# Powered knee assist exoskeleton

**Who needs it**
- Hikers and people who walk or climb for hours, whose knees tire first. It is worn over clothing and assists both knees.

**What it must do**
- Each knee: 24 N m peak, 8 N m rated, up to 400 deg/s.
- Help on climbs and slow the knee on descents.
- Follow the knee from straight to at least 105 deg of bend.
- With the power off, the wearer walks on freely.
- One key stops both knees. A broken or unplugged key circuit stops them too.

**Fit**
- Belt line to knee joint: 460 to 560 mm.
- Waists of 92 to 110 cm.
- Hard parts at the knee joint: at most 52 mm thick, padding not counted.
- At most 2.4 kg with the battery.

**Power**
- 24 V class.
- The battery swaps without tools, charges from a USB-C charger, gives at least 60 Wh, and stays under the 100 Wh airline limit.

**Use and care**
- Rain, dust and sweat: IP54.
- The leg parts come off singly without tools. Any electric contacts that this leaves open must be dead.
- Pads come off for washing.

**Business**
- 1,500 sets a year.
- A premium product: buyers compare weight and comfort before price, but it must still be sensible to build.
- We assemble, sew and test in house. Ordinary contract suppliers do the rest: castings, forgings, printed parts, pressings, composites, mouldings, machining, sheet metal, extrusions, gears, rubber, textiles and circuit boards.

## Design

## From 24 N m to forces on a leg

1. **The leg itself takes the reaction.** A frame down to the shoe would need an ankle joint and more mass, and the brief asks for neither. Each unit pushes on the thigh and the calf. The thigh pad's middle is 163.5 mm above the knee axis: 24 / 0.1635 = 147 N. I take the calf load 100 mm below the axis: 24 / 0.100 = 240 N. These two forces size the thigh strut and the calf shell.

2. **Motors at the knees, battery at the waist.** Motors at the waist would lighten the legs, but a loaded cord would then cross the hip and have to part whenever a leg unit comes off. An electric plug parts easily.

## A 46.5 mm hub that gives 24 N m

3. **15:1 in two stages.** The flat outrunner motor gives 2 N m peak and 0.65 N m rated. One 6:1 planetary stage alone would need 4 N m. The planetary (sun 15, planets 30, ring 75 teeth, module 0.5) sits inside the stator, whose bore is 45 mm. A cord stage from a 24 mm drum to a 60 mm pulley adds 2.5:1.
   - Peak: 2 × 15 = 30 N m before losses. Rated: 0.65 × 15 = 9.75 N m.
   - A second planetary of the same size would put 24 / (3 × 0.01125) = 711 N on each 3 mm pin, and its tooth play would sit at the knee. Tensioned cords have no play there.

4. **Flat cords.** Peak pull is 24 / 0.030 = 800 N, against a strength of 3,500 N. The braid is 2.4 × 0.75 mm. The idlers' treads are 16.25 mm across, 22 times its thickness. A round cord of equal section would be 1.5 mm thick, with a ratio of about 11. Each knee has two cords, one for each direction.

5. **Idlers held at both ends.** A cord turns back over its idler and loads it with 2 × 800 = 1,600 N. An axle held only by its 5 mm pin would see 1,600 × 5.1 / 12.3 = 660 MPa. So the pin stands in a milled hood, and a ball foot stands in a hardened bush in the thigh plate.

6. **One knee bearing.** The limit leaves 5.5 mm over the hub's thickness. A pair of 5 mm bearings could only lie side by side, with little spread against tipping. One crossed roller bearing, 40 × 51 × 5, takes tipping alone.

7. **Stops and tension.** A lug on the calf link meets the ends of a groove in the thigh plate after 120 deg. At peak torque it bears 24 / 0.0295 = 814 N. A set screw in the pulley tensions both cords through a plugged hole, with the knee bent 75 deg. A spring takes up creep between services.

## Metal where the load turns round the limb

8. **Thigh strut: 7075, milled from an extruded angle.** The pad force twists it with 147 N × 87 mm = 13 N m. Bending an 8 mm bar to this 32 mm inside radius would stretch its skin by 4 / 36 = 11 %, too much for this alloy.

9. **Calf shell: 4 mm 7075 sheet.** 240 N × 61 mm bends its root with 15 N m. Its larger radius stretches the skin by only 2 / 60.7 = 3.3 %, so it can be rolled.

10. **A strap from the waist.** It carries only the unit's weight, about 1 kg, and follows the hip by bending. A rigid hip link would need joints for every hip movement. The strap adjusts by 60 mm each way.

## Waist, wiring and water

11. **A belt of hinged links.** They are glass-filled nylon. One mould makes the six plain links of a set. Two docks take the leg units; a short detect pin lets the supply switch on only while a plug is in place.

12. **Six 18650 cells in series.** 6 × 3.6 V × 3.5 Ah = 75.6 Wh. Both legs together draw 24 A at peak; the cells allow 25 A for a second.

13. **No wire crosses the knee.** Driver and knee encoder sit on the thigh side, and the encoder reads a magnet on the pulley. The 5 mm lead has two 0.5 mm² cores per pole, for 12 A. A long loop in the thigh sleeve gives or takes the strap's travel.

14. **The stop line is held high from the keypad.** The key grounds it. The key, a broken core or a pulled plug all clear the same latch, which opens both leg supplies.

15. **Seals.** The lens has an O-ring, the knee a felt ring, and the rear case a foam gasket and a vent membrane.

## How it is made at 1,500 sets

- Thigh plates, calf links, hoods and struts: 7075, milled and anodised. Plates and links need two set-ups each.
- Pulleys, drums and rotor bells: 7075, turned, then milled.
- Housings and bezels: 6061, turned and anodised; the housings are also milled.
- Gears, idlers and axles: steel, turned. Sun and planets are hobbed; the ring is broached.
- Belt links, cases, cowls, lenses and covers: injection moulded. The main walls of cases and cowls lean by 0.5 deg or more, so that they leave the mould.
- Calf shells: laser-cut, rolled and tapped.
- Gaskets, felt and webbing: die-cut. Pads: moulded foam.
- Bought: motors, bearings, cords, cells, magnets, buckles, plugs, screws and sheaths.

## Order of assembly

1. Fit carrier, ring gear, stator, sun, planets and driver board into the housing, then the rotor.
2. Close the front with lens and bezel; put the hood in from the inner side.
3. Pin the cords to the drum, lay them round the idlers, hook them to the pulley's tension block and fit the spring.
4. Fit the plate with the knee bearing, then strut, hub plug, cover, cowl, sleeve and thigh cuff.
5. Screw on the calf assembly. Take out the hub plug, tension the cords and put it back.
6. Build rear case, battery and keypad; pin the belt together; clip on the legs, then slide in the battery.

For service, the hub cover lifts off its magnets, and all pads but the shin pads hold by hook and loop.

## Check against the brief

- **24 / 8 N m:** to be tested. The drive must be 80 % efficient at peak and 82 % at rated torque.
- **400 deg/s:** 1,500 rpm / 15 = 600 deg/s at 24 V, and about 475 at 19 V. To be tested under peak load, on both knees at once and with their current capped.
- **105 deg of bend:** met, 120.
- **52 mm at the knee:** met, 46.5.
- **2.4 kg:** missed. The estimate is 2.73 kg, mostly because struts and calf shells are aluminium. Both must become carbon-fibre laminate, sized for the same loads, at a higher price; what that leaves of the 0.33 kg has to come off hubs and belt. The lay-up has to be worked out, and so have metal inserts for the screws that are tapped into both parts.
- **Belt to knee 460 to 560 mm:** met, 451 to 571.
- **Waist 92 to 110 cm:** estimated at 90 to 113; to be tried on wearers.
- **Battery:** 24 V class, 19 to 24.7 V; 75.6 Wh, under 100. Charging stops at 4.12 V a cell, which leaves about 6 Wh free for braking and some 70 Wh to use. Both limits met. It swaps by a sprung tongue and has a USB-C socket.
- **Free walking without power:** there is no brake; the drag is to be tested.
- **Slowing descents:** the motors brake as generators. Once the battery is full, the windings must burn the power, so a long descent from a full charge needs a heat test.
- **Stop key, tool-free legs:** provided; fault tests to come.
- **Dead contacts:** an empty dock is switched off. When the knee of a loose leg unit is turned, its motor generates, about 24 × 400 / 600 = 16 V at 400 deg/s, which would stand on the open plug. So each driver board needs a switch that blocks 60 V and lets current out only while the main board calls; its data transceiver, too, must leave standby only then. Neither is in the model yet; both are then to be tested.
- **Washable pads:** met for the waist, thigh and calf pads. The shin pads must slide off their straps past the sewn tab: to be tested.
- **IP54:** to be tested. The felt ring is the weakest seal.
- **Cost:** not costed.

Known weak spots:
- The cords' bending life is unproven, and a break on a descent can make the wearer fall. Several sets of cords and pulley must be run to failure at 24 N m, in a hub as hot as a long descent makes it. The driver boards must count bends and refuse to start at a limit that these runs have yet to set, well short of the earliest failure, since steps without power go uncounted.
- The pulley's bridge for the tension screw is estimated at 295 MPa at peak torque, and the aluminium strut at 160 MPa. The bridge's stress comes and goes with the steps. Half of it is swing and half is mean, which for 7075's fatigue and tensile strengths gives 148 / 160 + 148 / 570 = 1.2; lasting 500 million load cycles needs less than 1. So the bridge must be thickened, then tested under repeated peak load. The laminate strut and calf shell need load tests too.
- The cells have only 1 A in hand at peak, and a cut-out would leave both knees unsupported in mid-step. So the main board must cap the legs' joint current at what cold, aged cells give, which has yet to be measured, and lower it further as the pack's voltage nears the cut-off, at some cost in speed.

The model that follows doesn't have the laminate parts, the lighter hubs and belt, the thicker bridge, the driver boards' blocking switch or the limits on bends and current yet. I hold its release for them and for every test still open above: the bridge and the two limits prevent falls, the rest is owed to the brief.

design.py (build123d, millimetres) builds the pieces and their assembly, and ends with product, the parts list, where each made piece names the folder of its shop programs. Its other words: bodies: what moves as one, the first standing still; joins: how the copies of a body hold; joints: a tree, each at 0 in the pose drawn; stops: copies that meet at the end of a range; couples: gears, screws, belts and cables; springs: their two ends; cables: drawn only; order: each copy with the way it comes from, and how far; show: about six seconds of the product at work; stands: false if it is held, hung or bolted down; mounted: what a wall, door or bench holds; yearly: how many are made in a year; spec: the ratings, loads, sizes and flows of such a product; drives: what moves each axis; tools: tool points with their payload. Part 1 of 5:

FILE: design.py
"""Powered knee exoskeleton: a hinged belt with battery and controller, and two cord-driven knee units on hanger straps."""
import functools
from bisect import bisect
from itertools import accumulate
from math import acos, asin, atan2, copysign, cos, degrees, hypot, pi, radians, sin, sqrt, tan

from build123d import *


# Leg pieces are drawn for the left leg: origin on the knee axis in the calf link's inner face, X back, Y up, Z outward.
KNEE_HEIGHT, KNEE_SPAN = 156, 362
KNEE_RANGE = (-15, 105)  # from straight to bent by 120
HUB_R, HUB_FACE = 40, 46.5
LINK_R, LINK_THICK, LINK_THIN, LINK_BEVEL = 33, 5, 2.7, 0.8
FLANGE_R, FLANGE_SEAT = 10, 4.5
DOWEL, DOWEL_R, DOWEL_Z = 4, 11.5, (1.5, 9.5)  # two dowels carry the knee's torque
PLATE_BOSS, PLATE_FACE, PLATE_TOP, PLATE_SEAT, PLATE_RAISED = 5.3, 7, 10.5, 11, 12.4
CASE_SCREW_R, CASE_SCREWS = 37.3, (48, 132, 228, 312)
NECK_SCREWS = ((5.5, 66), (17.5, 60.5))
NECK_KEYS, NECK_KEY, KEY_SEAT = ((-1, 57.5), (20.8, 65)), 4.47, 4.5  # two bosses carry the strut's moment
CASE_WELL, NECK_WELL, FLANGE_WELL = (1.1, 2, 2), (1.7, 3, 2.1), (1.7, 3, 2.2)  # radii of hole and counterbore, and its depth

# Knee bearing, stop and cord stage
KNEE_BORE, KNEE_OD, KNEE_Z, KNEE_SHOULDER, KNEE_LIP = 40, 51, (6.1, 11.1), 21.5, 24.25  # each ring stands 0.1 above its seat, so that the screws clamp it
LEAD_IN, SEAT_GRIP, SHAFT_GRIP, PIN_GRIP, BOND = 0.3, 0.015, 0.006, 0.02, 0.02  # chamfer; the interference of bearings' seats, of their journals and of pins; the play of bonded seats
EDGE_BREAK, SHUT_OFF = 0.2, 3  # the chamfer of turned edges that a hand meets, and the lean of edges where a mould's halves shut on each other
RING_THICK, RING_SCREW_R, RING_R = 1.5, 27.7, 30.5
STOP_R, STOP_WIDTH, STOP_ARC, STOP_TOP, STOP_FLOOR = 29.5, 3.4, 6, 8.3, 8.5
FELT_R, FELT_THICK, FELT_FLOOR = (23.5, 27), 2, 3.6
CORD, CORD_WIDTH, PULLEY_R, DRUM_R, IDLER_R = 0.75, 2.4, 30, 12, 8.5  # a flat braid, and the radii of its middle: the idlers' treads are 22 times its thickness
GROOVE, SHEAVE_WIDTH, PULLEY_GROOVE, PULLEY_POSE = 2.5, 3.5, 14.6, -60
DRUM_GROOVES, DRUM_POSE, ANCHOR_R, BAY_LEAD = (17.95, 20.95), 120, 9.6, 36  # each of a knee's two cords has its own groove; unwound, it leaves the drum BAY_LEAD degrees from its pin
AXLE_R, AXLE_MIDDLE, AXLE_HALF = 40.5, 4, 13.6
AXLE, NEEDLES, NEEDLE_LENGTH, HUB_SHIFT = 6, 9, 8, 1
HORN, HORN_X, HORN_Y, HORN_ROOT, CORNER_R = 4, 5.3, -17.5, 0.5, 4  # the horns go back to -21.7 for hooking on, and in to -15.3, which takes up 4.4 of cord
TENSION_SCREW, TENSION_Z, TENSION_TOP = 12, 15.8, 18.6
SPRING_WIRE, SPRING_OUTER, SPRING_COILS, SPRING_FREE, SPRING_FITTED = 0.7, 4.6, 4.5, 8.5, 5.8  # 25 N as set, and 5 N with the block fully in
FENCE_R, FENCE_LAP, FENCE_GAP = (31.1, 32.1), 8, 4  # 0.3 off the pulley's rims, too close for the braid to slip out; degrees past its landings, and beside the key's way
HOOD_SCREW_R, HOOD_BOSS, HOOD_RELIEF = 48.6, 6, 8.2
DRUM_PIN, PLANET_PIN_Z, PIN_ROOM = 3, 24.6, 0.5

# Motor and planetary stage
MODULE, SUN_TEETH, PLANET_TEETH, RING_TEETH, SHIFT, BACKLASH = 0.5, 15, 30, 75, 0.2, 0.04
ORBIT = MODULE * (SUN_TEETH + PLANET_TEETH) / 2
PLANETS, PLANET_Z, SUN_TOP = (60, 180, 300), (28.9, 34.9), 35.1
WALL_Z, NECK_BEARING_Z, CARRIER_TOP = (22.8, 24.8), (23.6, 27.6), 28.6
RING_GEAR_OD, STATOR_BORE, STACK_Z, ROTOR_Z, ROTOR_R = 42, 45, (26.7, 36.7), (26.2, 38.7), 34
BELL_TOP, SHAFT_TOP, SHAFT_FLATS = 39.9, 38.3, 4.8
BEZEL_Z, THREAD, THREAD_PITCH, RIM_Z, LENS_TOP = 36.5, 77, 0.75, 43.6, 44.9
DRIVER_Z, DRIVER_THICK, DRIVER_R, DRIVER_SCREW_R, DRIVER_SCREWS, DRIVER_BOSS = 21.2, 1.2, (14.5, 34.5), 31.3, (28, 180, 278), 3.8
PHASE_R, PHASE_HOLES, FACE_LEAD, FACE_LEAD_HOLE = 27, (-100, -126, -152), (35.5, 90), 5
FACE_Z, FACE_THICK, FACE_R = 42.1, 0.8, 33.5
COVER_R, LIGHT_R, LIGHT_WIDTH, LIGHT_ARC, LIGHT_DASHES = 36.4, 30.5, 1.4, 92, ((98, 106), (111, 115))
MAGNET_R, MAGNETS = 20, (0, 120, 240)

# Strut, cuffs and straps
STRUT_FACE, STRUT_DEPTH, STRUT_WALL, STRUT_WEB, STRUT_ROOT, STRUT_TURN, STRUT_BEND, STRUT_TAIL = 19, 8, 3, 4, 53, 86, 40, 58
TAIL_Y = (141, 168.5)
STRUT_FRONT, STRUT_BACK = [(-8, STRUT_ROOT), (30, 138, 80), (58, TAIL_Y[1], 24)], [(62.5, TAIL_Y[0], 8), (56, 112, 60), (34, 80, 60), (23, STRUT_ROOT)]
THIGH_CENTRE, THIGH_R, THIGH_WALL, THIGH_WRAP, THIGH_LAND, THIGH_HEIGHT = (27, 161, -72), 70, 2.8, (26, 152), 18, 86
THIGH_BOSSES, PAD_SEAM = (0, -14), 0.8
CALF_CENTRE, CALF_R, CALF_WALL, CALF_WRAP, CALF_LAND, CALF_FRONT = (17.5, -56), 62.7, 4, 112, 24, -27
CALF_SCREWS = ((-20, -39), (11, -41), (11, -66), (-7, -52))  # tapped through the sheet, so that their black tips lie just under its outer face
WEBBING, LEG_STRAP, HANGER_STRAP, WAIST_STRAP, FOLD = 1.2, 38, 22, 32, 1.3
LAYERS = 2 * FOLD + WEBBING
STRAP_PLATE, STRAP_PLATE_THICK = (10, 36), 2.5
HEM = [(180, STRAP_PLATE_THICK / 2, 0), 15]  # a leg strap's fixed end is folded round a plate, and the rivets pass both layers
THIGH_STRAP = [12, (-89, 90, -4), 12, (-59, 48, -29), 18, (-48.8, 55.5, 14.6), 11, (-20, 65.5, -10.6), 22.3, *HEM]
CALF_STRAP = [12, (-63, 25, 28), 23, (-25, 25, -29), 13, (-35, 107.5, 0), 5.5, (-35, 46, -0.9), 9.8, (-69, 62, 19.5), 16.9, *HEM]
BUCKLE_WIRE, BUCKLE_BARS, BUCKLE_HALF = 2.4, (-21.5, -12), 22.5
THIGH_BUCKLE, THIGH_BUCKLE_LEAN = (23.4, 110, 25.5), 25
CALF_BUCKLE, CALF_BUCKLE_SWING = (-47.5, -38, 1.4), 35
HOOK_X, HOOK_SCREWS = -38, (4.2, -4.2)
HANGER_X, HANGER_Z, LEAD_Z = 45, 6.6, 1
CORE, PAIR_CORE, BUNDLE, LEAD, CONDUIT = 1.25, 0.8, 3.8, 5, 7  # four power cores with the thin ones in their gaps, the same in a jacket, and the ribbed sheath
SLEEVE_Y, SLEEVE_WIDTH, SLEEVE_Z, STAY_THICK, STAY_TOP = (117, 277), 48, (-6, 10.5), 1.5, 303
STAY_SCREWS = ((50, 131), (56, 152))
KEEPERS, KEEPER_HEIGHT, HANGER_FLEX = (413, 475), 14, 462  # the strap runs through both keepers, and bends just under the upper one
HANGER_TRAVEL = 60  # each way: belt to knee axis 451 to 571, for wearers of 155 to 200 cm

# Belt links are drawn from their front hinge: X back along the belt, Y up, Z outward.
BELT_Z, BELT_HEIGHT, BELT_THICK, KNUCKLE, HINGE_PIN, HINGE_GAP = 667, 51, 5, 29, 2, 0.3
LINK_PITCH, DOCK_PITCH, KEYPAD_PITCH, END_PITCH = 50, 106, 58, 38
DOCK_HINGE = (-38, -171)
HEADINGS = {"front": -21, "hip": 33, "rear": 62, "keypad": -72, "left end": -66, "right end": -56}
WINDOW, WINDOW_CORNER, DOCK_SEAM = (8.5, 41.5, -14, 14), 3.5, 50
DOCK_X, DOCK_TOP, CLIP_DEPTH, CLIP_WIDTH, CLIP_Y, CLIP_BAR = HANGER_X - DOCK_HINGE[0], 9, 12, 33, (-15, 14), -22.5
KEYPAD_TOP, KEYPAD_DEPTH, KEY_Y, GAUGE_Y = 41, 19, 32, (-7, 8)
KEYPAD_SCREWS = ((9, -19), (49, 21), (9, 33), (49, -19))
CASE_HALF_WIDTH, CASE_Y, CASE_DEPTH, CASE_WALL = 86, (-50, 35), 33, 1.8
CASE_POSTS, POST_TIE = ((-66, -43), (66, -43), (-79, 28), (79, 28)), 6
WAIST_BUCKLE = (-125, 0, 666)
CELL_PITCH, CELLS, PACK_X, PACK_HALF, PACK_Y, PACK_Z, PACK_SEAM = 18.7, 6, 14, 57.8, (-36, 40), (2.65, 31.05), 27.35
MAIN_BOARD, MAIN_SCREWS = (-82, -47.5, -34, 23.5), ((-78.5, -30.5), (-51, -30.5), (-78.5, 17.5), (-51, 17.5))


# ---------------------------------------------------------------- shapes that several pieces use

def polar(radius, angle):
    """A point at that angle from +Y, toward +X."""
    return radius * sin(radians(angle)), radius * cos(radians(angle))


def outline(corners, z=0.0):
    """A face from corners (x, y) or (x, y, radius)."""
    spots, stops = [Vector(c[0], c[1], z) for c in corners], []
    for k, (corner, here) in enumerate(zip(corners, spots)):
        back, on = (spots[k - 1] - here).normalized(), (spots[(k + 1) % len(spots)] - here).normalized()
        half, radius = acos(max(-1, min(1, back.dot(on)))) / 2, corner[2] if len(corner) > 2 else 0
        stops.append([here + back * (radius / tan(half)), here + (back + on).normalized() * (radius / sin(half) - radius), here + on * (radius / tan(half))] if radius else [here])
    edges = []
    for this, following in zip(stops, stops[1:] + stops[:1]):
        edges += [Edge.make_three_point_arc(*this)] if len(this) == 3 else []
        edges += [Edge.make_line(this[-1], following[0])] if (this[-1] - following[0]).length > 1e-6 else []
    face = Face(Wire(edges))
    return face if face.normal_at().Z > 0 else -face


def grown(corners, by):
    """The corners of an outline that lies so much further out."""
    turn = copysign(1, sum(a[0] * b[1] - b[0] * a[1] for a, b in zip(corners, corners[1:] + corners[:1])))
    out = []
    for before, here, after in zip(corners[-1:] + corners[:-1], corners, corners[1:] + corners[:1]):
        a, b = (Vector(q[0] - p[0], q[1] - p[1]).normalized() for p, q in ((before, here), (here, after)))
        shift = Vector(a.Y + b.Y, -a.X - b.X) * (turn * by / (1 + a.dot(b)))
        radius = max(here[2] + by * copysign(1, turn * a.cross(b).Z), 0.3) if len(here) > 2 and here[2] else 0
        out.append((here[0] + shift.X, here[1] + shift.Y, radius))
    return out


def oblong(x0, x1, y0, y1, radius=0):
    return [(x0, y0, radius), (x1, y0, radius), (x1, y1, radius), (x0, y1, radius)]


def prism(corners, z0, z1, draft=0.0):
    """The outline at z0, raised or sunk to z1; with draft it narrows on the way."""
    if not draft:
        return Solid.extrude(outline(corners, z0), (0, 0, z1 - z0))
    return Solid.make_loft([outline(corners, z0).outer_wire(), outline(grown(corners, -abs(z1 - z0) * tan(radians(draft))), z1).outer_wire()], ruled=True)


def dished(corners, z0, z1, draft, radius):
    """A drafted prism whose edges at z1 are rounded; in corners that are tighter, the rounds meet in mitres."""
    tight = corners[0][2] < radius
    with BuildPart(mode=Mode.PRIVATE) as body:
        add(prism([corner[:2] for corner in corners] if tight else corners, z0, z1, draft))
        fillet(body.edges().group_by(Axis.Z)[-1 if z1 > z0 else 0], radius)
        if tight:
            add(prism(corners, z0, z1, draft), mode=Mode.INTERSECT)
    return body.part


def post(x, y, diameter, z0, z1, draft=0.0):
    """A round boss or hole of that diameter at z0; with draft it narrows toward z1."""
    seat, height = Plane((x, y, z0), x_dir=(1, 0, 0), z_dir=(0, 0, copysign(1, z1 - z0))), abs(z1 - z0)
    return Solid.make_cone(diameter / 2, diameter / 2 - height * tan(radians(draft)), height, seat) if draft else Solid.make_cylinder(diameter / 2, height, seat)


def section(corners):
    """Half a section (radius, z) for a revolve about Z."""
    return Plane.XZ * outline(corners)


def countersink(x, y, size, face, depth):
    """Clearance hole for an ISO 10642 screw, from the face at that z, so deep (signed)."""
    way, head, hole = copysign(1, depth), 2.24 * size + 0.1, 1.1 * size
    return Solid.revolve(section([(0, face), (head / 2, face), (hole / 2, face + way * (head - hole) / 2), (hole / 2, face + depth), (0, face + depth)]), 360, Axis.Z).moved(Pos(x, y))


def along(course, run):
    """Point and heading so far along a course: (start, heading, steps); a step is a length, or (angle, radius), + to the left."""
    (x, y), heading, steps = course
    for k, step in enumerate(steps):
        length = radians(abs(step[0])) * step[1] if isinstance(step, tuple) else step
        part = run if k == len(steps) - 1 else min(run, length)
        if isinstance(step, tuple):
            radius = copysign(step[1], step[0])
            new = heading + degrees(part / radius)
            x, y, heading = x + radius * (sin(radians(new)) - sin(radians(heading))), y - radius * (cos(radians(new)) - cos(radians(heading))), new
        else:
            x, y = x + part * cos(radians(heading)), y + part * sin(radians(heading))
        run -= part
    return x, y, heading


def marks(course):
    """How far along the course each of its steps ends."""
    return [0, *accumulate(radians(abs(s[0])) * s[1] if isinstance(s, tuple) else s for s in course[2])]


def beside(course, run, left=0.0):
    x, y, heading = along(course, run)
    return x - left * sin(radians(heading)), y + left * cos(radians(heading))


def ribbon(course, left, right):
    """The face between two lines that run beside a course (+ is to its left)."""
    ends, edges = marks(course), []
    for side in (left, right):
        for step, a, b in zip(course[2], ends, ends[1:]):
            points = [beside(course, s, side) for s in (a, (a + b) / 2, b)]
            edges.append(Edge.make_three_point_arc(*points) if isinstance(step, tuple) else Edge.make_line(points[0], points[2]))
    edges += [Edge.make_line(beside(course, s, left), beside(course, s, right)) for s in (0, ends[-1])]
    return Face(Wire.combine(edges)[0])


def upright(face, y0, y1):
    """A plan (x, z) drawn up along Y."""
    return Solid.extrude(Plane.XZ.offset(-y0) * face, (0, y1 - y0, 0))


def between(rows, at):
    """A smooth line through rows (place, value, ...), read at a place."""
    k = min(max(bisect([r[0] for r in rows], at) - 1, 0), len(rows) - 2)
    step = rows[k + 1][0] - rows[k][0]
    t = (at - rows[k][0]) / step
    slope = lambda n, i: step * (rows[min(n + 1, len(rows) - 1)][i] - rows[max(n - 1, 0)][i]) / (rows[min(n + 1, len(rows) - 1)][0] - rows[max(n - 1, 0)][0])
    return [(1 + 2 * t) * (1 - t) ** 2 * rows[k][i] + t * (1 - t) ** 2 * slope(k, i) + t * t * (3 - 2 * t) * rows[k + 1][i] + t * t * (t - 1) * slope(k + 1, i) for i in range(1, len(rows[0]))]


def cushion(course, rows, thick, corners, seam=0.0):
    """Sections of a round-edged pad that lies to the right of a plan course. rows: (run, lower edge, upper edge); corners: the radii at its two ends; seam: the step where its inner face is sewn to the rim."""
    length, wires = marks(course)[-1], []
    turns = [radians(a) for a in (10, 19, 29, 40, 52, 64, 77, 90)]
    count = max(round((length - sum(corners)) / 9), 2)
    runs = [corners[0] * (1 - cos(a)) for a in turns] + [corners[0] + (length - sum(corners)) * k / count for k in range(1, count)] + [length - corners[1] * (1 - cos(a)) for a in turns[::-1]]
    for run in runs:
        near, corner = min((run, corners[0]), (length - run, corners[1]))
        inset = corner - sqrt(corner ** 2 - max(corner - near, 0) ** 2)
        half = sqrt((thick / 2) ** 2 - max(thick / 2 - near, 0) ** 2)
        low, high = between(rows, run)
        spot = lambda out, y: Vector(beside(course, run, out - thick / 2)[0], y, beside(course, run, out - thick / 2)[1])
        sunk = seam * half / (thick / 2)
        rim = half - sunk / 2
        a, b = low + inset + rim, high - inset - rim
        inside = [spot(sunk - half, b), *([spot(-half, b - seam), spot(-half, a + seam)] if seam else []), spot(sunk - half, a)]
        wires.append(Wire([Edge.make_line(spot(half, a), spot(half, b)), Edge.make_three_point_arc(spot(half, b), spot(sunk / 2, b + rim), inside[0]),
                           *(Edge.make_line(p, q) for p, q in zip(inside, inside[1:])), Edge.make_three_point_arc(inside[-1], spot(sunk / 2, a - rim), spot(half, a))]))
    return wires


def rolled(bend, thick, part=1.0):
    """How the middle of a strip moves through a bend (angle toward +Z, inner radius, skew of its line), or through a part of it."""
    angle, radius, skew = bend
    middle, turn = radius + thick / 2, radians(abs(angle)) * part
    return Rot(0, 0, -skew) * Pos(middle * sin(turn), middle * turn * tan(radians(skew)), copysign(middle * (1 - cos(turn)), angle)) * Rot(0, -angle * part, 0) * Rot(0, 0, skew)


def stations(steps, thick):
    """The frame at the start of each step of a strip, and at its end. A step is a length or a bend."""
    return list(accumulate(steps, lambda frame, step: frame * (rolled(step, thick) if isinstance(step, tuple) else Pos(step, 0, 0)), initial=Location()))


def strip(steps, width, thick):
    """Webbing that starts at the origin along +X, with Y across it."""
    if not any(step[2] for step in steps if isinstance(step, tuple)):
        return upright(ribbon(((0, 0), 0, [(s[0], s[1] + thick / 2) if isinstance(s, tuple) else s for s in steps]), thick / 2, -thick / 2), -width / 2, width / 2)
    skews = [0, *(s[2] if isinstance(s, tuple) else 0 for s in steps), 0]
    cross = lambda frame, skew: [(frame * Pos(w * width / 2 * tan(radians(skew)), w * width / 2, h * thick / 2)).position for w, h in ((-1, -1), (1, -1), (1, 1), (-1, 1))]
    frames = stations(steps, thick)
    faces = [Face(Wire.make_polygon(cross(frame, 0))) for frame in (frames[0], frames[-1])]
    for k, step in enumerate(steps):
        if isinstance(step, tuple):
            count = max(4, round(abs(step[0]) / 8))
            rails = [Edge.make_spline(list(points), parameters=list(range(count + 1))) for points in zip(*(cross(frames[k] * rolled(step, thick, n / count), step[2]) for n in range(count + 1)))]
        else:
            rails = [Edge.make_line(a, b) for a, b in zip(cross(frames[k], skews[k]), cross(frames[k + 1], skews[k + 2]))]
        faces += [Face.make_surface_from_curves(a, b) for a, b in zip(rails, rails[1:] + rails[:1])]
    return Solid(Shell(faces)).fix()


def teeth(count, shift, tip, root, thinner, first=90):
    """The face of an involute wheel with a tooth at the angle first."""
    pitch = MODULE * count / 2
    base, involute = pitch * cos(radians(20)), lambda a: tan(a) - a
    half = lambda r: (MODULE * (pi / 2 + 2 * shift * tan(radians(20))) - thinner) / (2 * pitch) + involute(radians(20)) - involute(acos(min(base / r, 1)))
    foot, edges = max(base, root), []
    for k in range(count):
        at = lambda r, side, more=0: Vector(r, 0).rotate(Axis.Z, first + 360 * (k + more) / count + side * degrees(half(r)))
        flank = (foot, (2 * foot + tip) / 3, tip)
        edges += [Edge.make_line(at(root, -1), at(foot, -1))] if foot > root else []
        edges += [Edge.make_three_point_arc(*(at(r, -1) for r in flank)), Edge.make_three_point_arc(at(tip, -1), at(tip, 0), at(tip, 1)), Edge.make_three_point_arc(*(at(r, 1) for r in flank[::-1]))]
        edges += [Edge.make_line(at(foot, 1), at(root, 1))] if foot > root else []
        edges.append(Edge.make_three_point_arc(at(root, 1), at(root, 0, 0.5), at(root, -1, 1)))
    return Face(Wire(edges))


def other_hand(piece):
    with BuildPart() as part:
        add(piece)
        mirror(about=Plane.YZ, mode=Mode.REPLACE)
    return part.part


def twin(place, flipped=False):
    """The place on the right side that answers to one on the left; flipped, for a piece that is alike above and below."""
    frame, over = Plane(place), lambda v: Vector(v.X, -v.Y, v.Z)
    return Plane(over(frame.origin), x_dir=over(frame.x_dir) * (1 if flipped else -1), z_dir=over(frame.z_dir)).location


def both(places, flipped=False):
    """Places on the left side, then their twins."""
    places = places if isinstance(places, list) else [places]
    return places + [twin(place, flipped) for place in places]


# ---------------------------------------------------------------- knee hub

STOP_POSE = 45  # the stop lug, from the top toward the back
STOP_SWEEP = (KNEE_RANGE[1] - KNEE_RANGE[0]) / 2
RING_SCREWS = [polar(RING_SCREW_R, 30 + 60 * k) for k in range(6)]
FLANGE_SCREWS = [polar(FLANGE_R, 60 * k) for k in range(6)]
DOWELS = [polar(DOWEL_R, a - PULLEY_POSE) for a in (90, 270)]
NECK = [(-24.5, 28), (-19, 44, 12), (-8, 53.2, 20), (1, 76.5, 8), (26.5, 66.5, 8), (20.9, 49, 16), (28.5, 24)]

LANDING, LEAVING = (AXLE_HALF + degrees(acos(reach / AXLE_R)) for reach in (PULLEY_R - IDLER_R, DRUM_R + IDLER_R))  # where the cord meets pulley and drum, from the idlers' middle
IDLER_Z = [(z + PULLEY_GROOVE) / 2 for z in DRUM_GROOVES]  # rear and front: each leans from its groove on the drum down to the pulley's
IDLER_LEANS = [degrees(asin((z - PULLEY_GROOVE) / (2 * IDLER_R))) for z in DRUM_GROOVES]
IDLER_TURNS = [90 - AXLE_MIDDLE - way * (LANDING + LEAVING) / 2 for way in (1, -1)]
IDLERS = [Pos(*polar(AXLE_R, AXLE_MIDDLE + way * AXLE_HALF), z) * Rot(0, 0, turn) * Rot(0, lean, 0) for way, z, turn, lean in zip((1, -1), IDLER_Z, IDLER_TURNS, IDLER_LEANS)]
AXLES = [idler * Pos(0, 0, way * HUB_SHIFT) for idler, way in zip(IDLERS, (1, -1))]
AXLE_BALL, BALL_Z, AXLE_TOP, AXLE_PIN, AXLE_SEAT, AXLE_PLAY = 5, -7.1, 7, 5, NEEDLE_LENGTH / 2 + 0.1, 0.03
BALL_SEATS, BUSH, BUSH_Z = [(axle * Pos(0, 0, BALL_Z)).position for axle in AXLES], 8, (8.5, 11)
PULLEY_Z = (PULLEY_GROOVE - SHEAVE_WIDTH / 2, PULLEY_GROOVE + SHEAVE_WIDTH / 2)
SPIGOT_R, SPIGOT_GAP = (FENCE_R[0], 34.97), oblong(-21, 21, 20, 40)
HOOD_SCREW, HOOD_THREAD_FLOOR = polar(HOOD_SCREW_R, AXLE_MIDDLE), 8.5


@functools.cache
def make_left_thigh_plate():
    with BuildPart() as plate:
        with BuildSketch(Plane.XY.offset(PLATE_FACE)):
            Circle(HUB_R)
            add(outline(NECK))
        extrude(amount=PLATE_TOP - PLATE_FACE)
        with BuildSketch(Plane.XY.offset(PLATE_FACE)):  # the boss that the felt runs on, and the pad for the neck's screws
            Circle(LINK_R - 0.5)
            with BuildSketch(mode=Mode.PRIVATE) as pad:
                add(outline(NECK))
                add(outline([(-20, 66), (40, 42), (40, 90), (-20, 90)]), mode=Mode.INTERSECT)
            add(pad.sketch)
        extrude(amount=PLATE_BOSS - PLATE_FACE)
        with BuildSketch(Plane.XY.offset(PLATE_TOP)):  # the bearing's boss and the strut's seat
            add(outline(NECK))
            add(outline(oblong(-30, 30, 0, STRUT_ROOT + 1.5)), mode=Mode.SUBTRACT)
            Circle(SPIGOT_R[1])
        extrude(amount=PLATE_SEAT - PLATE_TOP)
        with BuildSketch(Plane.XY.offset(PLATE_SEAT)):  # the housing's spigot and the strut's keys
            Circle(SPIGOT_R[1])
            Circle(SPIGOT_R[0], mode=Mode.SUBTRACT)
            add(outline(SPIGOT_GAP), mode=Mode.SUBTRACT)
            with Locations(*NECK_KEYS):
                Circle(NECK_KEY / 2)
        extrude(amount=PLATE_RAISED - PLATE_SEAT)
        with BuildSketch(Plane.XY.offset(PLATE_TOP)):  # the fence that keeps an idle cord in the pulley's groove, and the hood's boss
            for way in (1, -1):
                first, last = AXLE_MIDDLE + way * (LANDING - FENCE_LAP), way * (180 - FENCE_GAP)
                SlotArc(Edge.make_three_point_arc(*(polar(sum(FENCE_R) / 2, a) for a in (first, (first + last) / 2, last))), FENCE_R[1] - FENCE_R[0])
            with Locations(HOOD_SCREW):
                Circle(HOOD_BOSS / 2)
        extrude(amount=PULLEY_Z[1] - PLATE_TOP)
        add(post(*HOOD_SCREW, 3, PULLEY_Z[1], HOOD_THREAD_FLOOR), mode=Mode.SUBTRACT)
        revolve(section([(0, 4), (KNEE_LIP, 4), (KNEE_LIP, KNEE_Z[0]), (KNEE_OD / 2, KNEE_Z[0]), (KNEE_OD / 2, PLATE_SEAT - LEAD_IN), (KNEE_OD / 2 + LEAD_IN, PLATE_SEAT), (0, PLATE_SEAT)]), Axis.Z, mode=Mode.SUBTRACT)
        with BuildSketch(Plane.XY.offset(STOP_FLOOR)):  # the stop lug's groove: it runs free, and meets only the two ends
            for short, room in ((0.4, 0.4), (2.5, 1)):
                SlotArc(Edge.make_three_point_arc(*(polar(STOP_R, a * (STOP_SWEEP + STOP_ARC - short)) for a in (-1, 0, 1))), STOP_WIDTH + room)
        extrude(amount=-4, mode=Mode.SUBTRACT)
        with Locations(Plane.XY.offset(PLATE_SEAT)):
            with Locations(*RING_SCREWS):
                Hole(1)
        for seat in BALL_SEATS:  # upright seats for the bushes of the leaning axles' feet, so that the plate goes on last
            add(post(seat.X, seat.Y, BUSH, *BUSH_Z), mode=Mode.SUBTRACT)
            add(Pos(seat) * revolve(section([(0, -AXLE_BALL / 2), (AXLE_BALL / 2, -AXLE_BALL / 2, AXLE_BALL / 2), (AXLE_BALL / 2, 1), (0, 1)]), Axis.Z, mode=Mode.PRIVATE), mode=Mode.SUBTRACT)
        for angle in CASE_SCREWS:
            with Locations(Pos(*polar(CASE_SCREW_R, angle), PLATE_FACE) * Rot(180, 0, 0)):
                CounterBoreHole(*CASE_WELL, 6)
        for spot in NECK_SCREWS:
            with Locations(Pos(*spot, PLATE_BOSS) * Rot(180, 0, 0)):
                CounterBoreHole(*NECK_WELL, 7)
    return plate.part


def make_right_thigh_plate():
    return other_hand(make_left_thigh_plate())


def make_axle_bush():  # hardened; an axle's ball foot bears on its bore
    outside, height = (BUSH + PIN_GRIP) / 2, BUSH_Z[1] - BUSH_Z[0]
    with BuildPart() as bush:
        revolve(section([(AXLE_BALL / 2, 0), (outside - LEAD_IN, 0), (outside, LEAD_IN), (outside, height), (AXLE_BALL / 2, height)]), Axis.Z)
    return bush.part


def make_bearing_ring():
    with BuildPart() as ring:
        with BuildSketch():
            Circle(RING_R)
            Circle(KNEE_LIP, mode=Mode.SUBTRACT)
        extrude(amount=RING_THICK)
        add([countersink(x, y, 2, RING_THICK, -2) for x, y in RING_SCREWS], mode=Mode.SUBTRACT)
    return ring.part


def make_knee_seal():  # oiled felt, captive in the calf link's groove and squeezed by 0.3 against the plate
    with BuildPart() as felt:
        revolve(section(oblong(*FELT_R, 0, FELT_THICK)), Axis.Z)
    return felt.part


def cord_groove(radius, z):
    """Half the section of a flat groove for the cord at that radius."""
    return oblong(radius - CORD / 2, radius + 2, z - GROOVE / 2, z + GROOVE / 2)


KNEE_MAGNET, MAGNET_SEAT, MAGNET_TOP, STUB_Z = (18, 26), 14.4, 15.9, (9.1, 14.3)
DRUM_SEAT_R, ROTOR_SEAT_R, NECK_SEAT_R = (13 - SEAT_GRIP) / 2, (11 + BOND) / 2, (37 + BOND) / 2
PULLEY_RIM, PULLEY_FOOT, DRUM_RIM = PULLEY_R + 0.8, FLANGE_SEAT + KNEE_Z[1] - PLATE_SEAT, DRUM_R + 0.7
PULLEY_HUB = [(KNEE_BORE / 2 - LEAD_IN, PULLEY_FOOT), (KNEE_BORE / 2, PULLEY_FOOT + LEAD_IN), (KNEE_BORE / 2, KNEE_Z[1]), (KNEE_SHOULDER, KNEE_Z[1]), (KNEE_SHOULDER, PULLEY_Z[0]), (PULLEY_RIM, PULLEY_Z[0])]
PULLEY_BORE = [(DRUM_SEAT_R + LEAD_IN, MAGNET_TOP), (DRUM_SEAT_R, MAGNET_TOP - LEAD_IN), (DRUM_SEAT_R, STUB_Z[0]), (5.25, STUB_Z[0]), (5.25, PULLEY_FOOT)]
PULLEY_HOLES, PULLEY_HOLE = [polar(16, a) for a in range(15, 360, 30) if abs(a - 180) > 60], 6
PULLEY_HOLE_TOP, PULLEY_DISH, MAGNET_SPIGOT, MAGNET_ROOM = 12.2, PULLEY_R - 2, KNEE_MAGNET[0] - 0.1, KNEE_MAGNET[1] / 2 + 0.2
EYE_ROOM = HORN / 2 + CORD + 0.35
CORNER_X = HORN_X + EYE_ROOM + CORNER_R
CORNER_Y = -sqrt((PULLEY_R - CORD / 2 - CORNER_R + 0.1) ** 2 - CORNER_X ** 2)
BLOCK_HALF, BLOCK_EDGE, BLOCK_FACE, BLOCK_BACK, BLOCK_SEAT, BLOCK_TRAVEL = 9.6, -2.6, -1, 5.2, 1, 2.2
EYE_FLOOR, CHANNEL, CHANNEL_ROOF, NUT_Y, SPRING_HALF = 13.2, 4, 16, HORN_Y + BLOCK_FACE - SPRING_FITTED, SPRING_OUTER / 2 + 0.2
GUIDE_HALF, BRIDGE_ROOT = 15, 3  # the screw's bridge bears a cord's whole pull, and runs into the guide's walls with this radius
GUIDE_WALL, GUIDE_SLOT = oblong(-GUIDE_HALF, GUIDE_HALF, -PULLEY_RIM - 2, -9, 1), oblong(-BLOCK_HALF, BLOCK_HALF, NUT_Y, 0, 1.3)
EYE_HALF = CORNER_X - CORNER_R
EYE_POCKET, EYE_WINDOW = ([(-EYE_HALF, NUT_Y, BRIDGE_ROOT), (EYE_HALF, NUT_Y, BRIDGE_ROOT), (EYE_HALF, y, 1.3), (-EYE_HALF, y, 1.3)] for y in (-11.5, HORN_Y + BLOCK_FACE + 0.2))
SPRING_WAY = oblong(-SPRING_HALF, SPRING_HALF, NUT_Y, EYE_WINDOW[2][1], 1.3)


def cord_channels():
    """Under the guide's wall, and open toward the thigh plate: each cord turns in from the rim over a round corner."""
    turn = 90 + degrees(atan2(CORNER_X, -CORNER_Y))
    with BuildSketch(Plane.XY.offset(KNEE_Z[1]), mode=Mode.PRIVATE) as cut:
        for way in (1, -1):
            SlotArc(Edge.make_three_point_arc(*(Vector(way * CORNER_X, CORNER_Y) + polar(CORNER_R + CHANNEL / 2, -way * (90 + a * turn)) for a in (0, 0.5, 1))), CHANNEL)
    return cut.sketch


def make_knee_pulley():
    with BuildPart() as pulley:
        revolve(section([*PULLEY_HUB, (PULLEY_RIM, TENSION_TOP), (MAGNET_ROOM, TENSION_TOP), (MAGNET_ROOM, MAGNET_SEAT), (MAGNET_SPIGOT / 2, MAGNET_SEAT), (MAGNET_SPIGOT / 2, MAGNET_TOP), *PULLEY_BORE]), Axis.Z)
        with BuildSketch(Plane.XY.offset(PULLEY_Z[1])):  # what stays above the rim guides the tension block and carries its screw
            Circle(PULLEY_RIM + 1)
            add(outline(GUIDE_WALL), mode=Mode.SUBTRACT)
            add(outline(GUIDE_SLOT))
        extrude(amount=TENSION_TOP - PULLEY_Z[1], mode=Mode.SUBTRACT)
        with BuildSketch(Plane.XY.offset(MAGNET_SEAT)) as dish:  # dished round the magnet
            Circle(PULLEY_DISH)
            Circle(MAGNET_ROOM - 1, mode=Mode.SUBTRACT)
            add(outline(GUIDE_WALL), mode=Mode.SUBTRACT)
            fillet(dish.vertices().group_by(Axis.Y)[0], 1.3)
        extrude(amount=PULLEY_Z[1] - MAGNET_SEAT, mode=Mode.SUBTRACT)
        for corners, floor in ((EYE_POCKET, EYE_FLOOR), (EYE_WINDOW, KNEE_Z[1]), (SPRING_WAY, PULLEY_FOOT)):  # through the window, eyes and spring go in from the hub's open side
            extrude(outline(corners, floor), PULLEY_Z[1] - floor, mode=Mode.SUBTRACT)
        revolve(section(cord_groove(PULLEY_R, PULLEY_GROOVE)), Axis.Z, mode=Mode.SUBTRACT)
        extrude(cord_channels(), CHANNEL_ROOF - KNEE_Z[1], dir=(0, 0, 1), mode=Mode.SUBTRACT)
        add(Pos(0, 0, TENSION_Z) * Rot(90, 0, 0) * post(0, 0, 3, -NUT_Y - 1, PULLEY_RIM + 1), mode=Mode.SUBTRACT)
        add([post(way * DOWEL_R, 0, DOWEL - PIN_GRIP, PULLEY_FOOT, DOWEL_Z[1] + PIN_ROOM) for way in (1, -1)], mode=Mode.SUBTRACT)
        add([post(x, y, size, PULLEY_FOOT, top) for spots, size, top in ((FLANGE_SCREWS, 3, PULLEY_HOLE_TOP), (PULLEY_HOLES, PULLEY_HOLE, MAGNET_SEAT)) for x, y in spots], mode=Mode.SUBTRACT)
    return pulley.part


HORNS, HORN_TIP = [(-HORN_X, 0), (HORN_X, 0)], EYE_FLOOR + 0.1


def make_tension_block():  # both cords' eyes lie on its horns; a set screw gives the pretension and bears the pull, and a spring on it follows up what the cords creep
    half, centre = BLOCK_HALF - 0.05, (0, -HORN_Y - BLOCK_TRAVEL)
    with BuildPart() as block:
        with BuildSketch(Plane.XY.offset(PULLEY_Z[1])):
            add(outline(oblong(-half, half, BLOCK_EDGE, BLOCK_BACK, 1.3)))
            add(outline(oblong(-SPRING_HALF - 0.4, SPRING_HALF + 0.4, BLOCK_EDGE - 2, BLOCK_FACE, 0.9)), mode=Mode.SUBTRACT)
            with Locations(centre):  # clear of drum and magnet
                Circle(MAGNET_ROOM, mode=Mode.SUBTRACT)
        extrude(amount=TENSION_TOP - PULLEY_Z[1])
        with BuildSketch(Plane.XY.offset(PULLEY_Z[1])):  # the rib that screw and spring bear on
            add(outline(oblong(-SPRING_HALF, SPRING_HALF, BLOCK_FACE, BLOCK_BACK)))
            with Locations(*HORNS):
                Circle(EYE_ROOM, mode=Mode.SUBTRACT)
            with Locations(centre):
                Circle(MAGNET_ROOM, mode=Mode.SUBTRACT)
        extrude(amount=HORN_TIP - PULLEY_Z[1])
        horn = [(0, HORN_TIP), (HORN / 2, HORN_TIP), (HORN / 2, PULLEY_Z[1], HORN_ROOT), (HORN / 2 + HORN_ROOT + 0.01, PULLEY_Z[1]), (0, PULLEY_Z[1] + 1)]
        with Locations(*HORNS):
            add(revolve(section(horn), Axis.Z, mode=Mode.PRIVATE))
        add(Pos(0, BLOCK_FACE, TENSION_Z) * Rot(-90, 0, 0) * post(0, 0, 3.1, 0, BLOCK_SEAT), mode=Mode.SUBTRACT)
    return block.part


def make_tension_spring():
    return tube(SPRING_OUTER - 2 * SPRING_WIRE, SPRING_OUTER, 0, SPRING_FITTED)


AXLE_NECK, AXLE_ROOT, AXLE_COLLAR = (1.9, BALL_Z + sqrt((AXLE_BALL - AXLE_PLAY) ** 2 / 4 - 1.9 ** 2)), 2.5, (5, -AXLE_SEAT - 0.6)


def make_idler_axle():  # its pin stands in the hood's crest up to its shoulder, and its ball foot in a bush of the thigh plate
    ball, pin, (collar, under) = (AXLE_BALL - AXLE_PLAY) / 2, (AXLE_PIN - BOND) / 2, AXLE_COLLAR
    with BuildPart() as axle:
        with BuildSketch(Plane.XZ):
            with BuildLine():
                ThreePointArc((0, BALL_Z - ball), (ball, BALL_Z), AXLE_NECK)
                Polyline(AXLE_NECK, (AXLE_ROOT, under), (collar, under), (collar, -AXLE_SEAT), (AXLE / 2, -AXLE_SEAT), (AXLE / 2, AXLE_SEAT), (pin, AXLE_SEAT),
                         (pin, AXLE_TOP - LEAD_IN), (pin - LEAD_IN, AXLE_TOP), (0, AXLE_TOP), (0, BALL_Z - ball))
            make_face()
        revolve(axis=Axis.Z)
    return axle.part


IDLER_BORE, IDLER_HUB, IDLER_RIM = NEEDLES + 0.01, NEEDLES / 2 + 1.2, IDLER_R + 0.8
IDLER_ENDS = (HUB_SHIFT - NEEDLE_LENGTH / 2, HUB_SHIFT + NEEDLE_LENGTH / 2)


def make_idler():  # its hardened bore is the raceway of a K6 x 9 x 8 needle cage; the front one goes on turned over
    with BuildPart() as idler:
        revolve(section(oblong(IDLER_BORE / 2, IDLER_HUB, *IDLER_ENDS)), Axis.Z)
        revolve(section(oblong(IDLER_HUB, IDLER_RIM, -SHEAVE_WIDTH / 2, SHEAVE_WIDTH / 2)), Axis.Z)
        revolve(section(cord_groove(IDLER_R, 0)), Axis.Z, mode=Mode.SUBTRACT)
    return idler.part


DRUM_FACE, ROTOR_SEAT, STUB_R, CARRIER_JOURNAL_R = 16.1, CARRIER_TOP - 10, 5.99 / 2, (30 + SHAFT_GRIP) / 2
DRUM_OUTSIDE = [(STUB_R - LEAD_IN, STUB_Z[0]), (STUB_R, STUB_Z[0] + LEAD_IN), (STUB_R, STUB_Z[1]), (4, STUB_Z[1]), (4, DRUM_FACE), (DRUM_RIM, DRUM_FACE), (DRUM_RIM, 23), (CARRIER_JOURNAL_R - LEAD_IN, 23),
                (CARRIER_JOURNAL_R, 23 + LEAD_IN), (CARRIER_JOURNAL_R, NECK_BEARING_Z[1]), (16, NECK_BEARING_Z[1]), (16, CARRIER_TOP)]
DRUM_BORE = [(5.5 + LEAD_IN, CARRIER_TOP), (ROTOR_SEAT_R, CARRIER_TOP - LEAD_IN), (ROTOR_SEAT_R, ROTOR_SEAT), (4.5, ROTOR_SEAT), (4.5, ROTOR_SEAT - 0.8)]
ANCHOR_LENGTH, ANCHOR_THREAD, BAY_R, BAY_FLOOR, BAY_LIP = 10, 3.6, 8, ANCHOR_R - DRUM_PIN / 2 - CORD - 0.15, 1.5
ANCHORS = [AXLE_MIDDLE + DRUM_POSE + way * (LEAVING + BAY_LEAD + abs(end) * PULLEY_R / DRUM_R) for way, end in zip((1, -1), KNEE_RANGE)]


def drum_tread(k):
    """The floor of a groove of the drum: a bay holds the cord's eye, and the cord comes out of it over the larger round."""
    with BuildSketch(mode=Mode.PRIVATE) as tread:
        Circle(DRUM_R - CORD / 2)
        with Locations((0, BAY_FLOOR + BAY_R)):
            Circle(BAY_R, mode=Mode.SUBTRACT)
        corners = tread.vertices().group_by(Axis.Y)[-1].sort_by(Axis.X)
        for corner, radius in ((corners[k], CORNER_R), (corners[1 - k], BAY_LIP)):
            fillet(tread.vertices().sort_by_distance(corner)[0], radius)
    return Pos(0, 0, DRUM_GROOVES[k] - GROOVE / 2) * Rot(0, 0, -ANCHORS[k]) * tread.sketch


@functools.cache
def make_left_carrier_drum():  # its stub floats in the pulley's bearing
    with BuildPart() as drum:
        revolve(section([(0, STUB_Z[0]), *DRUM_OUTSIDE, *DRUM_BORE, (0, DRUM_BORE[-1][1])]), Axis.Z)
        for k, z in enumerate(DRUM_GROOVES):
            with BuildSketch(Plane.XY.offset(z - GROOVE / 2)):
                Circle(DRUM_RIM + 1)
                add(Pos(0, 0, GROOVE / 2 - z) * drum_tread(k), mode=Mode.SUBTRACT)
            extrude(amount=GROOVE, mode=Mode.SUBTRACT)
        with Locations(Plane.XY.offset(CARRIER_TOP)):
            with Locations(*(polar(ORBIT, a) for a in PLANETS)):
                Hole((DRUM_PIN - PIN_GRIP) / 2, CARRIER_TOP - PLANET_PIN_Z + PIN_ROOM)
            with Locations(*(polar(ANCHOR_R, a) for a in ANCHORS)):  # for screwed pins, which go through the eyes from the open side
                Hole(DRUM_PIN / 2)
    return drum.part


def make_right_carrier_drum():
    return other_hand(make_left_carrier_drum())


CARRIER_RING = (6.5, 15)


def make_carrier_ring():  # ties the planets' pins together
    with BuildPart() as ring:
        with BuildSketch():
            Circle(CARRIER_RING[1])
            Circle(CARRIER_RING[0], mode=Mode.SUBTRACT)
            with Locations(*(polar(ORBIT, a) for a in PLANETS)):
                Circle((DRUM_PIN - PIN_GRIP) / 2, mode=Mode.SUBTRACT)
        extrude(amount=RING_THICK)
    return ring.part


SUN_TIP, PLANET_TIP = MODULE * (SUN_TEETH / 2 + 1 + SHIFT), MODULE * (PLANET_TEETH / 2 + 1 - SHIFT)
JOURNAL, COLLAR, SHAFT_STUB, PLANET_BORE, PLANET_WIDTH = 5 + SHAFT_GRIP, 6.2, 6 - BOND, 6.5 - SEAT_GRIP, PLANET_Z[1] - PLANET_Z[0]
BELL_SQUARE = oblong(-SHAFT_FLATS / 2, SHAFT_FLATS / 2, -SHAFT_FLATS / 2, SHAFT_FLATS / 2)
SHAFT_SQUARE = grown(BELL_SQUARE, -BOND / 2)


def make_sun_shaft():  # four ground flats centre the bell and take the motor's torque
    with BuildPart() as shaft:
        revolve(section([(0, ROTOR_SEAT), (JOURNAL / 2 - LEAD_IN, ROTOR_SEAT), (JOURNAL / 2, ROTOR_SEAT + LEAD_IN), (JOURNAL / 2, CARRIER_TOP), (COLLAR / 2, CARRIER_TOP), (COLLAR / 2, PLANET_Z[0]),
                         (SHAFT_STUB / 2, PLANET_Z[0]), (SHAFT_STUB / 2, SHAFT_TOP - LEAD_IN), (SHAFT_STUB / 2 - LEAD_IN, SHAFT_TOP), (0, SHAFT_TOP)]), Axis.Z)
        extrude(Pos(0, 0, PLANET_Z[0]) * teeth(SUN_TEETH, SHIFT, SUN_TIP, SUN_TIP - 2.25 * MODULE, BACKLASH), SUN_TOP - PLANET_Z[0], dir=(0, 0, 1))
        add(post(0, 0, 2 * SUN_TIP, SUN_TOP, SHAFT_TOP) - prism(SHAFT_SQUARE, SUN_TOP, SHAFT_TOP), mode=Mode.SUBTRACT)
    return shaft.part


def make_planet():  # bore for an HK0306 needle cup
    with BuildPart() as planet:
        extrude(teeth(PLANET_TEETH, -SHIFT, PLANET_TIP, PLANET_TIP - 2.25 * MODULE, BACKLASH), PLANET_WIDTH, dir=(0, 0, 1))
        Hole(PLANET_BORE / 2)
    return planet.part

def ring_teeth():
    pitch = MODULE * (RING_TEETH / 2 - SHIFT)
    return teeth(RING_TEETH, -SHIFT, pitch + 1.25 * MODULE, pitch - 0.85 * MODULE, -BACKLASH, first=270)


RING_GEAR_FIT, RING_GEAR_WIDTH = RING_GEAR_OD + PIN_GRIP, SUN_TOP - NECK_BEARING_Z[1]
RING_GEAR_OUTSIDE = [(RING_GEAR_FIT / 2 - LEAD_IN, 0), (RING_GEAR_FIT / 2, LEAD_IN), (RING_GEAR_FIT / 2, RING_GEAR_WIDTH)]


def make_ring_gear():  # knurled above its pilot, so that it keys into the housing
    with BuildPart() as ring:
        revolve(section([(0, 0), *RING_GEAR_OUTSIDE, (0, RING_GEAR_WIDTH)]), Axis.Z)
        extrude(ring_teeth(), RING_GEAR_WIDTH, dir=(0, 0, 1), mode=Mode.SUBTRACT)
    return ring.part


BELL_BORE, BELL_HUB, BELL_SPIGOT, SPIGOT_Z, BELL_HOLES = 6, 5.5, (31, 32.5), ROTOR_Z[1] - 0.7, (19, 6, 12)
MAGNET_WELL = 6.1
BELL_OUTSIDE = [(BELL_HUB, SUN_TOP), (BELL_HUB, SPIGOT_Z), (BELL_SPIGOT[1], SPIGOT_Z), (BELL_SPIGOT[1], ROTOR_Z[1]), (ROTOR_R, ROTOR_Z[1]), (ROTOR_R, BELL_TOP)]


def make_rotor_bell():  # its spigot centres the magnet ring
    with BuildPart() as bell:
        revolve(section([(0, SUN_TOP), *BELL_OUTSIDE, (0, BELL_TOP)]), Axis.Z)
        add(post(0, 0, BELL_BORE, SUN_TOP, SHAFT_TOP) & prism(BELL_SQUARE, SUN_TOP, SHAFT_TOP), mode=Mode.SUBTRACT)
        add(post(0, 0, MAGNET_WELL, SHAFT_TOP, BELL_TOP), mode=Mode.SUBTRACT)
        revolve(section(oblong(BELL_HUB, BELL_SPIGOT[0], SUN_TOP, ROTOR_Z[1])), Axis.Z, mode=Mode.SUBTRACT)
        with Locations(Plane.XY.offset(BELL_TOP)):
            with PolarLocations(*BELL_HOLES[:2]):
                Hole(BELL_HOLES[2] / 2)
    return bell.part


SKIRT_R, SCALLOP_R, MOTOR_R, RELIEF_R, RELIEF_Z, SEAL_R, SEAL_Z = 35, 38.3, 36, 38.2, (26, 35), 36.7, 41.5
STATOR_SEAT, STATOR_STEP, RUN_OUT, WIRE_HOLE, CASE_HOLE_DEPTH = STATOR_BORE / 2 - 0.08, 23.2, 1.5, 2.5, 7  # the ring gear swells the stator's seat by 0.05 a side
CREST_R, CREST_WIDTH, CREST_ARC, CREST_PLAY, HOOD_PLAY, KEY_HOLE = 41.7, 9.8, 20, 0.04, 0.1, 3
IDLER_RELIEF, RELIEF_DEPTH = (0, 36, 11), 0.5  # for the front idler's rim
LENS_LUGS, LUG_WIDTH, LUG_FOOT, LEAD_WAY_D = (0, 150), 3, RIM_Z - 0.8, 10
WINDOW_ARC, LANE = 40.5, AXLE_MIDDLE + LANDING  # the cord's window ends radially; further in, its sides run beside the cord
WINDOW_SIDE = [(*polar((PULLEY_R + 1.3) / cos(radians(LANE - a)), a), radius) for a, radius in ((WINDOW_ARC + 10, 0), (WINDOW_ARC, 2.6))] + [(*polar(2 * HUB_R, WINDOW_ARC), 0)]
CORD_WINDOW = WINDOW_SIDE + [(-x, y, radius) for x, y, radius in WINDOW_SIDE[::-1]]
HOUSING_NECK = [(THREAD / 2 - 0.5, RIM_Z), (THREAD / 2, RIM_Z - 0.5), (THREAD / 2, BEZEL_Z), (HUB_R - EDGE_BREAK, BEZEL_Z), (HUB_R, BEZEL_Z - EDGE_BREAK)]
HOUSING_SKIRT = [(SKIRT_R + LEAD_IN, PLATE_TOP), (SKIRT_R, PLATE_TOP + LEAD_IN), (SKIRT_R, WALL_Z[0]), (17.5, WALL_Z[0]), (17.5, NECK_BEARING_Z[0])]
SEAL_LEAD, SEAL_SLOPE = 1, tan(radians(20))  # the O-ring's lead-in, ISO 3601-2
SEAL_MOUTH = SEAL_R + SEAL_LEAD * SEAL_SLOPE
HOUSING_BORE = [(SEAL_MOUTH, RIM_Z), (SEAL_R, RIM_Z - SEAL_LEAD), (SEAL_R, SEAL_Z), (MOTOR_R, SEAL_Z), (MOTOR_R, STACK_Z[1]), (RING_GEAR_OD / 2 + LEAD_IN, STACK_Z[1]), (RING_GEAR_OD / 2, STACK_Z[1] - LEAD_IN),
                (RING_GEAR_OD / 2, NECK_BEARING_Z[1]), (NECK_SEAT_R, NECK_BEARING_Z[1]), (NECK_SEAT_R, NECK_BEARING_Z[0])]
WIRE_HOLES, DRIVER_SEAT = [polar(PHASE_R, a) for a in PHASE_HOLES], DRIVER_Z + DRIVER_THICK
LEAD_WAY = polar(SEAL_R - LEAD_WAY_D / 2, FACE_LEAD[1])
HUB_PLUG_FRAME = Pos(0, -SCALLOP_R, TENSION_Z) * Rot(90, 0, 0)  # the tension screw faces this hole when the knee is bent 75 degrees


def scallops():
    """What is cut from the skirt between its four screw bosses."""
    with BuildSketch(Plane.XY.offset(PLATE_TOP), mode=Mode.PRIVATE) as cut:
        for first, last in zip(CASE_SCREWS, CASE_SCREWS[1:]):
            SlotArc(Edge.make_three_point_arc(*(polar(SCALLOP_R - 4, a) for a in (first + 12, (first + last) / 2, last - 12))), 8)
        add(outline(CORD_WINDOW))
    return cut.sketch


def crest(short=0.0):
    """Where the hood rises above the cord's window to hold the axles. The cords pull its inner side onto the housing, metal on metal; only its ends have play."""
    with BuildSketch(Plane.XY.offset(WALL_Z[0]), mode=Mode.PRIVATE) as arc:
        SlotArc(Edge.make_three_point_arc(*(polar(CREST_R, a * (CREST_ARC - degrees(short / CREST_R))) for a in (-1, 0, 1))), CREST_WIDTH)
    return arc.sketch


def lens_lugs(width, outside, draft=0.0):
    return [Rot(0, 0, -a) * prism(oblong(-width / 2, width / 2, MOTOR_R, outside), RIM_Z, LUG_FOOT, draft) for a in LENS_LUGS]


def make_hub_housing():
    with BuildPart() as housing:
        revolve(section([*HOUSING_NECK, (HUB_R, PLATE_TOP), *HOUSING_SKIRT, *HOUSING_BORE[::-1]]), Axis.Z)
        revolve(section(oblong(THREAD / 2 - 0.6, HUB_R, BEZEL_Z, BEZEL_Z + RUN_OUT)), Axis.Z, mode=Mode.SUBTRACT)
        revolve(section([(STATOR_SEAT, STACK_Z[1]), (STATOR_SEAT, STACK_Z[0]), (STATOR_STEP, STACK_Z[0]), (STATOR_STEP, WALL_Z[1]), (MOTOR_R, WALL_Z[1]), (MOTOR_R, STACK_Z[1])]), Axis.Z, mode=Mode.SUBTRACT)
        revolve(section(oblong(MOTOR_R - 1, RELIEF_R, *RELIEF_Z)), Axis.Z, mode=Mode.SUBTRACT)
        extrude(scallops(), WALL_Z[0] - PLATE_TOP, dir=(0, 0, 1), mode=Mode.SUBTRACT)
        extrude(crest(), WALL_Z[1] - WALL_Z[0], dir=(0, 0, 1), mode=Mode.SUBTRACT)
        add(post(*IDLER_RELIEF, WALL_Z[0], WALL_Z[0] + RELIEF_DEPTH), mode=Mode.SUBTRACT)
        add([post(*polar(CASE_SCREW_R, a), 2, PLATE_TOP, PLATE_TOP + CASE_HOLE_DEPTH) for a in CASE_SCREWS], mode=Mode.SUBTRACT)
        for angle in DRIVER_SCREWS:  # the driver board is clamped on these, which sets its pad's squeeze
            add(post(*polar(DRIVER_SCREW_R, angle), DRIVER_BOSS, DRIVER_SEAT, WALL_Z[0]))
            add(post(*polar(DRIVER_SCREW_R, angle), 2, DRIVER_SEAT, WALL_Z[1]), mode=Mode.SUBTRACT)
        add([post(x, y, WIRE_HOLE, *WALL_Z) for x, y in WIRE_HOLES], mode=Mode.SUBTRACT)
        add([post(*polar(*FACE_LEAD), FACE_LEAD_HOLE, WALL_Z[0], RELIEF_Z[0] + 1), post(*LEAD_WAY, LEAD_WAY_D, RELIEF_Z[1], SEAL_Z)], mode=Mode.SUBTRACT)  # the flat lead's way
        add(lens_lugs(LUG_WIDTH + 0.05, HUB_R), mode=Mode.SUBTRACT)
        add(HUB_PLUG_FRAME * post(0, 0, KEY_HOLE, -1, HUB_R - SCALLOP_R), mode=Mode.SUBTRACT)
    return housing.part


GUARD_THICK, GUARD_ARC, GUARD_Z = 0.25, 24, (WALL_Z[1] + 0.1, BELL_TOP + 0.4)


def make_lead_guard():  # bonded over the flat lead's way, it keeps the lead off the rotor
    with BuildPart() as guard:
        revolve(Rot(0, 0, -GUARD_ARC / 2) * section(oblong(MOTOR_R - BOND - GUARD_THICK, MOTOR_R - BOND, *GUARD_Z)), Axis.Z, GUARD_ARC)
    return guard.part


BEZEL_FOOT = BEZEL_Z + 0.25  # clear of the housing's shoulder, so that its lip bears on the lens
BEZEL_INSIDE = [(COVER_R + 0.15, HUB_FACE), (COVER_R + 0.15, LENS_TOP), (THREAD / 2 + 0.1, LENS_TOP), (THREAD / 2 + 0.1, LENS_TOP - RUN_OUT), (THREAD / 2, LENS_TOP - RUN_OUT), (THREAD / 2, BEZEL_FOOT)]
BEZEL_OUTSIDE = [(HUB_R - EDGE_BREAK, BEZEL_FOOT), (HUB_R, BEZEL_FOOT + EDGE_BREAK), (HUB_R, HUB_FACE - 1.8), (HUB_R - 1.8, HUB_FACE)]


def make_bezel():  # screws onto the housing and clamps the lens
    with BuildPart() as bezel:
        revolve(section(BEZEL_INSIDE + BEZEL_OUTSIDE), Axis.Z)
    return bezel.part


def light_arcs(width, z):
    with BuildSketch(Plane.XY.offset(z), mode=Mode.PRIVATE) as arcs:
        for a, b in [(-LIGHT_ARC, LIGHT_ARC), *LIGHT_DASHES, *((-b, -a) for a, b in LIGHT_DASHES)]:
            SlotArc(Edge.make_three_point_arc(*(polar(LIGHT_R, t) for t in (a + 1, (a + b) / 2, b - 1))), width)
    return arcs.sketch


def light_well():
    """Room for the LEDs in the lens's underside."""
    return Solid.revolve(section(oblong(LIGHT_R - 1.2, LIGHT_R + 1.2, RIM_Z, RIM_Z + 0.4)), 360, Axis.Z)


LENS_SPIGOT = [(SEAL_MOUTH - 0.05 - (RIM_Z - z) * SEAL_SLOPE, z) for z in (LUG_FOOT, RIM_Z)]  # it centres the lens in the housing's lead-in
SPRUE, SPRUE_WELL = 3.5, (6, 0.6)  # the cover's gate, and the room for its stub


def make_hub_lens():  # seals the hub and leads the LEDs' light through the cover
    with BuildPart() as lens:
        revolve(section([(0, RIM_Z), (34.6, RIM_Z), (34.6, SEAL_Z + 0.1), (35.6, SEAL_Z + 0.1), (35.9, SEAL_Z + 0.4), (35.9, LUG_FOOT), *LENS_SPIGOT, (37.8, RIM_Z), (37.8, LENS_TOP), (0, LENS_TOP)]), Axis.Z)
        add(lens_lugs(LUG_WIDTH, 37.7))  # in the housing's notches they keep the rotor's encoder clocked to the stator
        extrude(light_arcs(LIGHT_WIDTH, LENS_TOP), HUB_FACE - LENS_TOP, dir=(0, 0, 1))
        add(light_well(), mode=Mode.SUBTRACT)
        add(post(0, 0, SPRUE_WELL[0] + 2.5, RIM_Z, RIM_Z - 0.4, 30))
        add(post(0, 0, SPRUE_WELL[0], LENS_TOP, LENS_TOP - SPRUE_WELL[1], 30), mode=Mode.SUBTRACT)
        for angle in MAGNETS:  # seats for the face board, with the magnets' pockets above them
            add(post(*polar(MAGNET_R, angle), 7, RIM_Z, FACE_Z + FACE_THICK))
            add(post(*polar(MAGNET_R, angle), 1.9, FACE_Z + FACE_THICK, FACE_Z))
            add(post(*polar(MAGNET_R, angle), 4.05, LENS_TOP, LENS_TOP - 1), mode=Mode.SUBTRACT)
    return lens.part


def cover_relief():
    """A press on the cover's lower edge rocks it on this slope, and its upper edge rises by 3."""
    return Solid.extrude(Plane.YZ.offset(-HUB_R) * outline([(-24, LENS_TOP), (-COVER_R - 1, LENS_TOP), (-COVER_R - 1, LENS_TOP + 0.75)]), (2 * HUB_R, 0, 0))


def make_hub_cover():
    with BuildPart() as cover:
        with BuildSketch(Plane.XY.offset(LENS_TOP)):
            Circle(COVER_R)
        extrude(amount=HUB_FACE - LENS_TOP)
        extrude(light_arcs(LIGHT_WIDTH + 0.2, LENS_TOP), 2, dir=(0, 0, 1), mode=Mode.SUBTRACT)
        add([post(*polar(MAGNET_R, a), 4.05, LENS_TOP, LENS_TOP + 0.7) for a in MAGNETS], mode=Mode.SUBTRACT)
        add(cover_relief(), mode=Mode.SUBTRACT)
    return cover.part


LEAD_GROOVE = ((18.3, 82.7), -111, [21, (81, 12), (-81, 12), (21, 12), 4])  # through the strut's root, and over the hood beside the rear idler
LEAD_FLOORS = ((58, 18.2), (42, 17.3))  # within each radius its groove is so deep
HOOD_WALL, HOOD_ROOM, STRAND_ROOF, HOOD_POST = 1.2, 0.4, PULLEY_Z[1], 8.2
HOOD_TOP, CREST_TOP = (z - HOOD_PLAY for z in WALL_Z)
IDLER_CORNERS = [Vector(polar(AXLE_R, AXLE_MIDDLE + way * AXLE_HALF)) + polar(IDLER_R / cos(radians(LANDING / 2)), AXLE_MIDDLE + way * LANDING / 2) for way in (-1, 1)]
CORD_RUN = [polar(PULLEY_R, AXLE_MIDDLE - LANDING), *((corner.X, corner.Y, IDLER_R) for corner in IDLER_CORNERS), polar(PULLEY_R, AXLE_MIDDLE + LANDING)]  # in plan, round both idlers
IDLER_WELLS = ((IDLER_RIM + HOOD_ROOM, SHEAVE_WIDTH / 2 + 0.4), (IDLER_HUB + HOOD_ROOM, AXLE_SEAT))  # radius, and height over the groove's and over the hub's middle
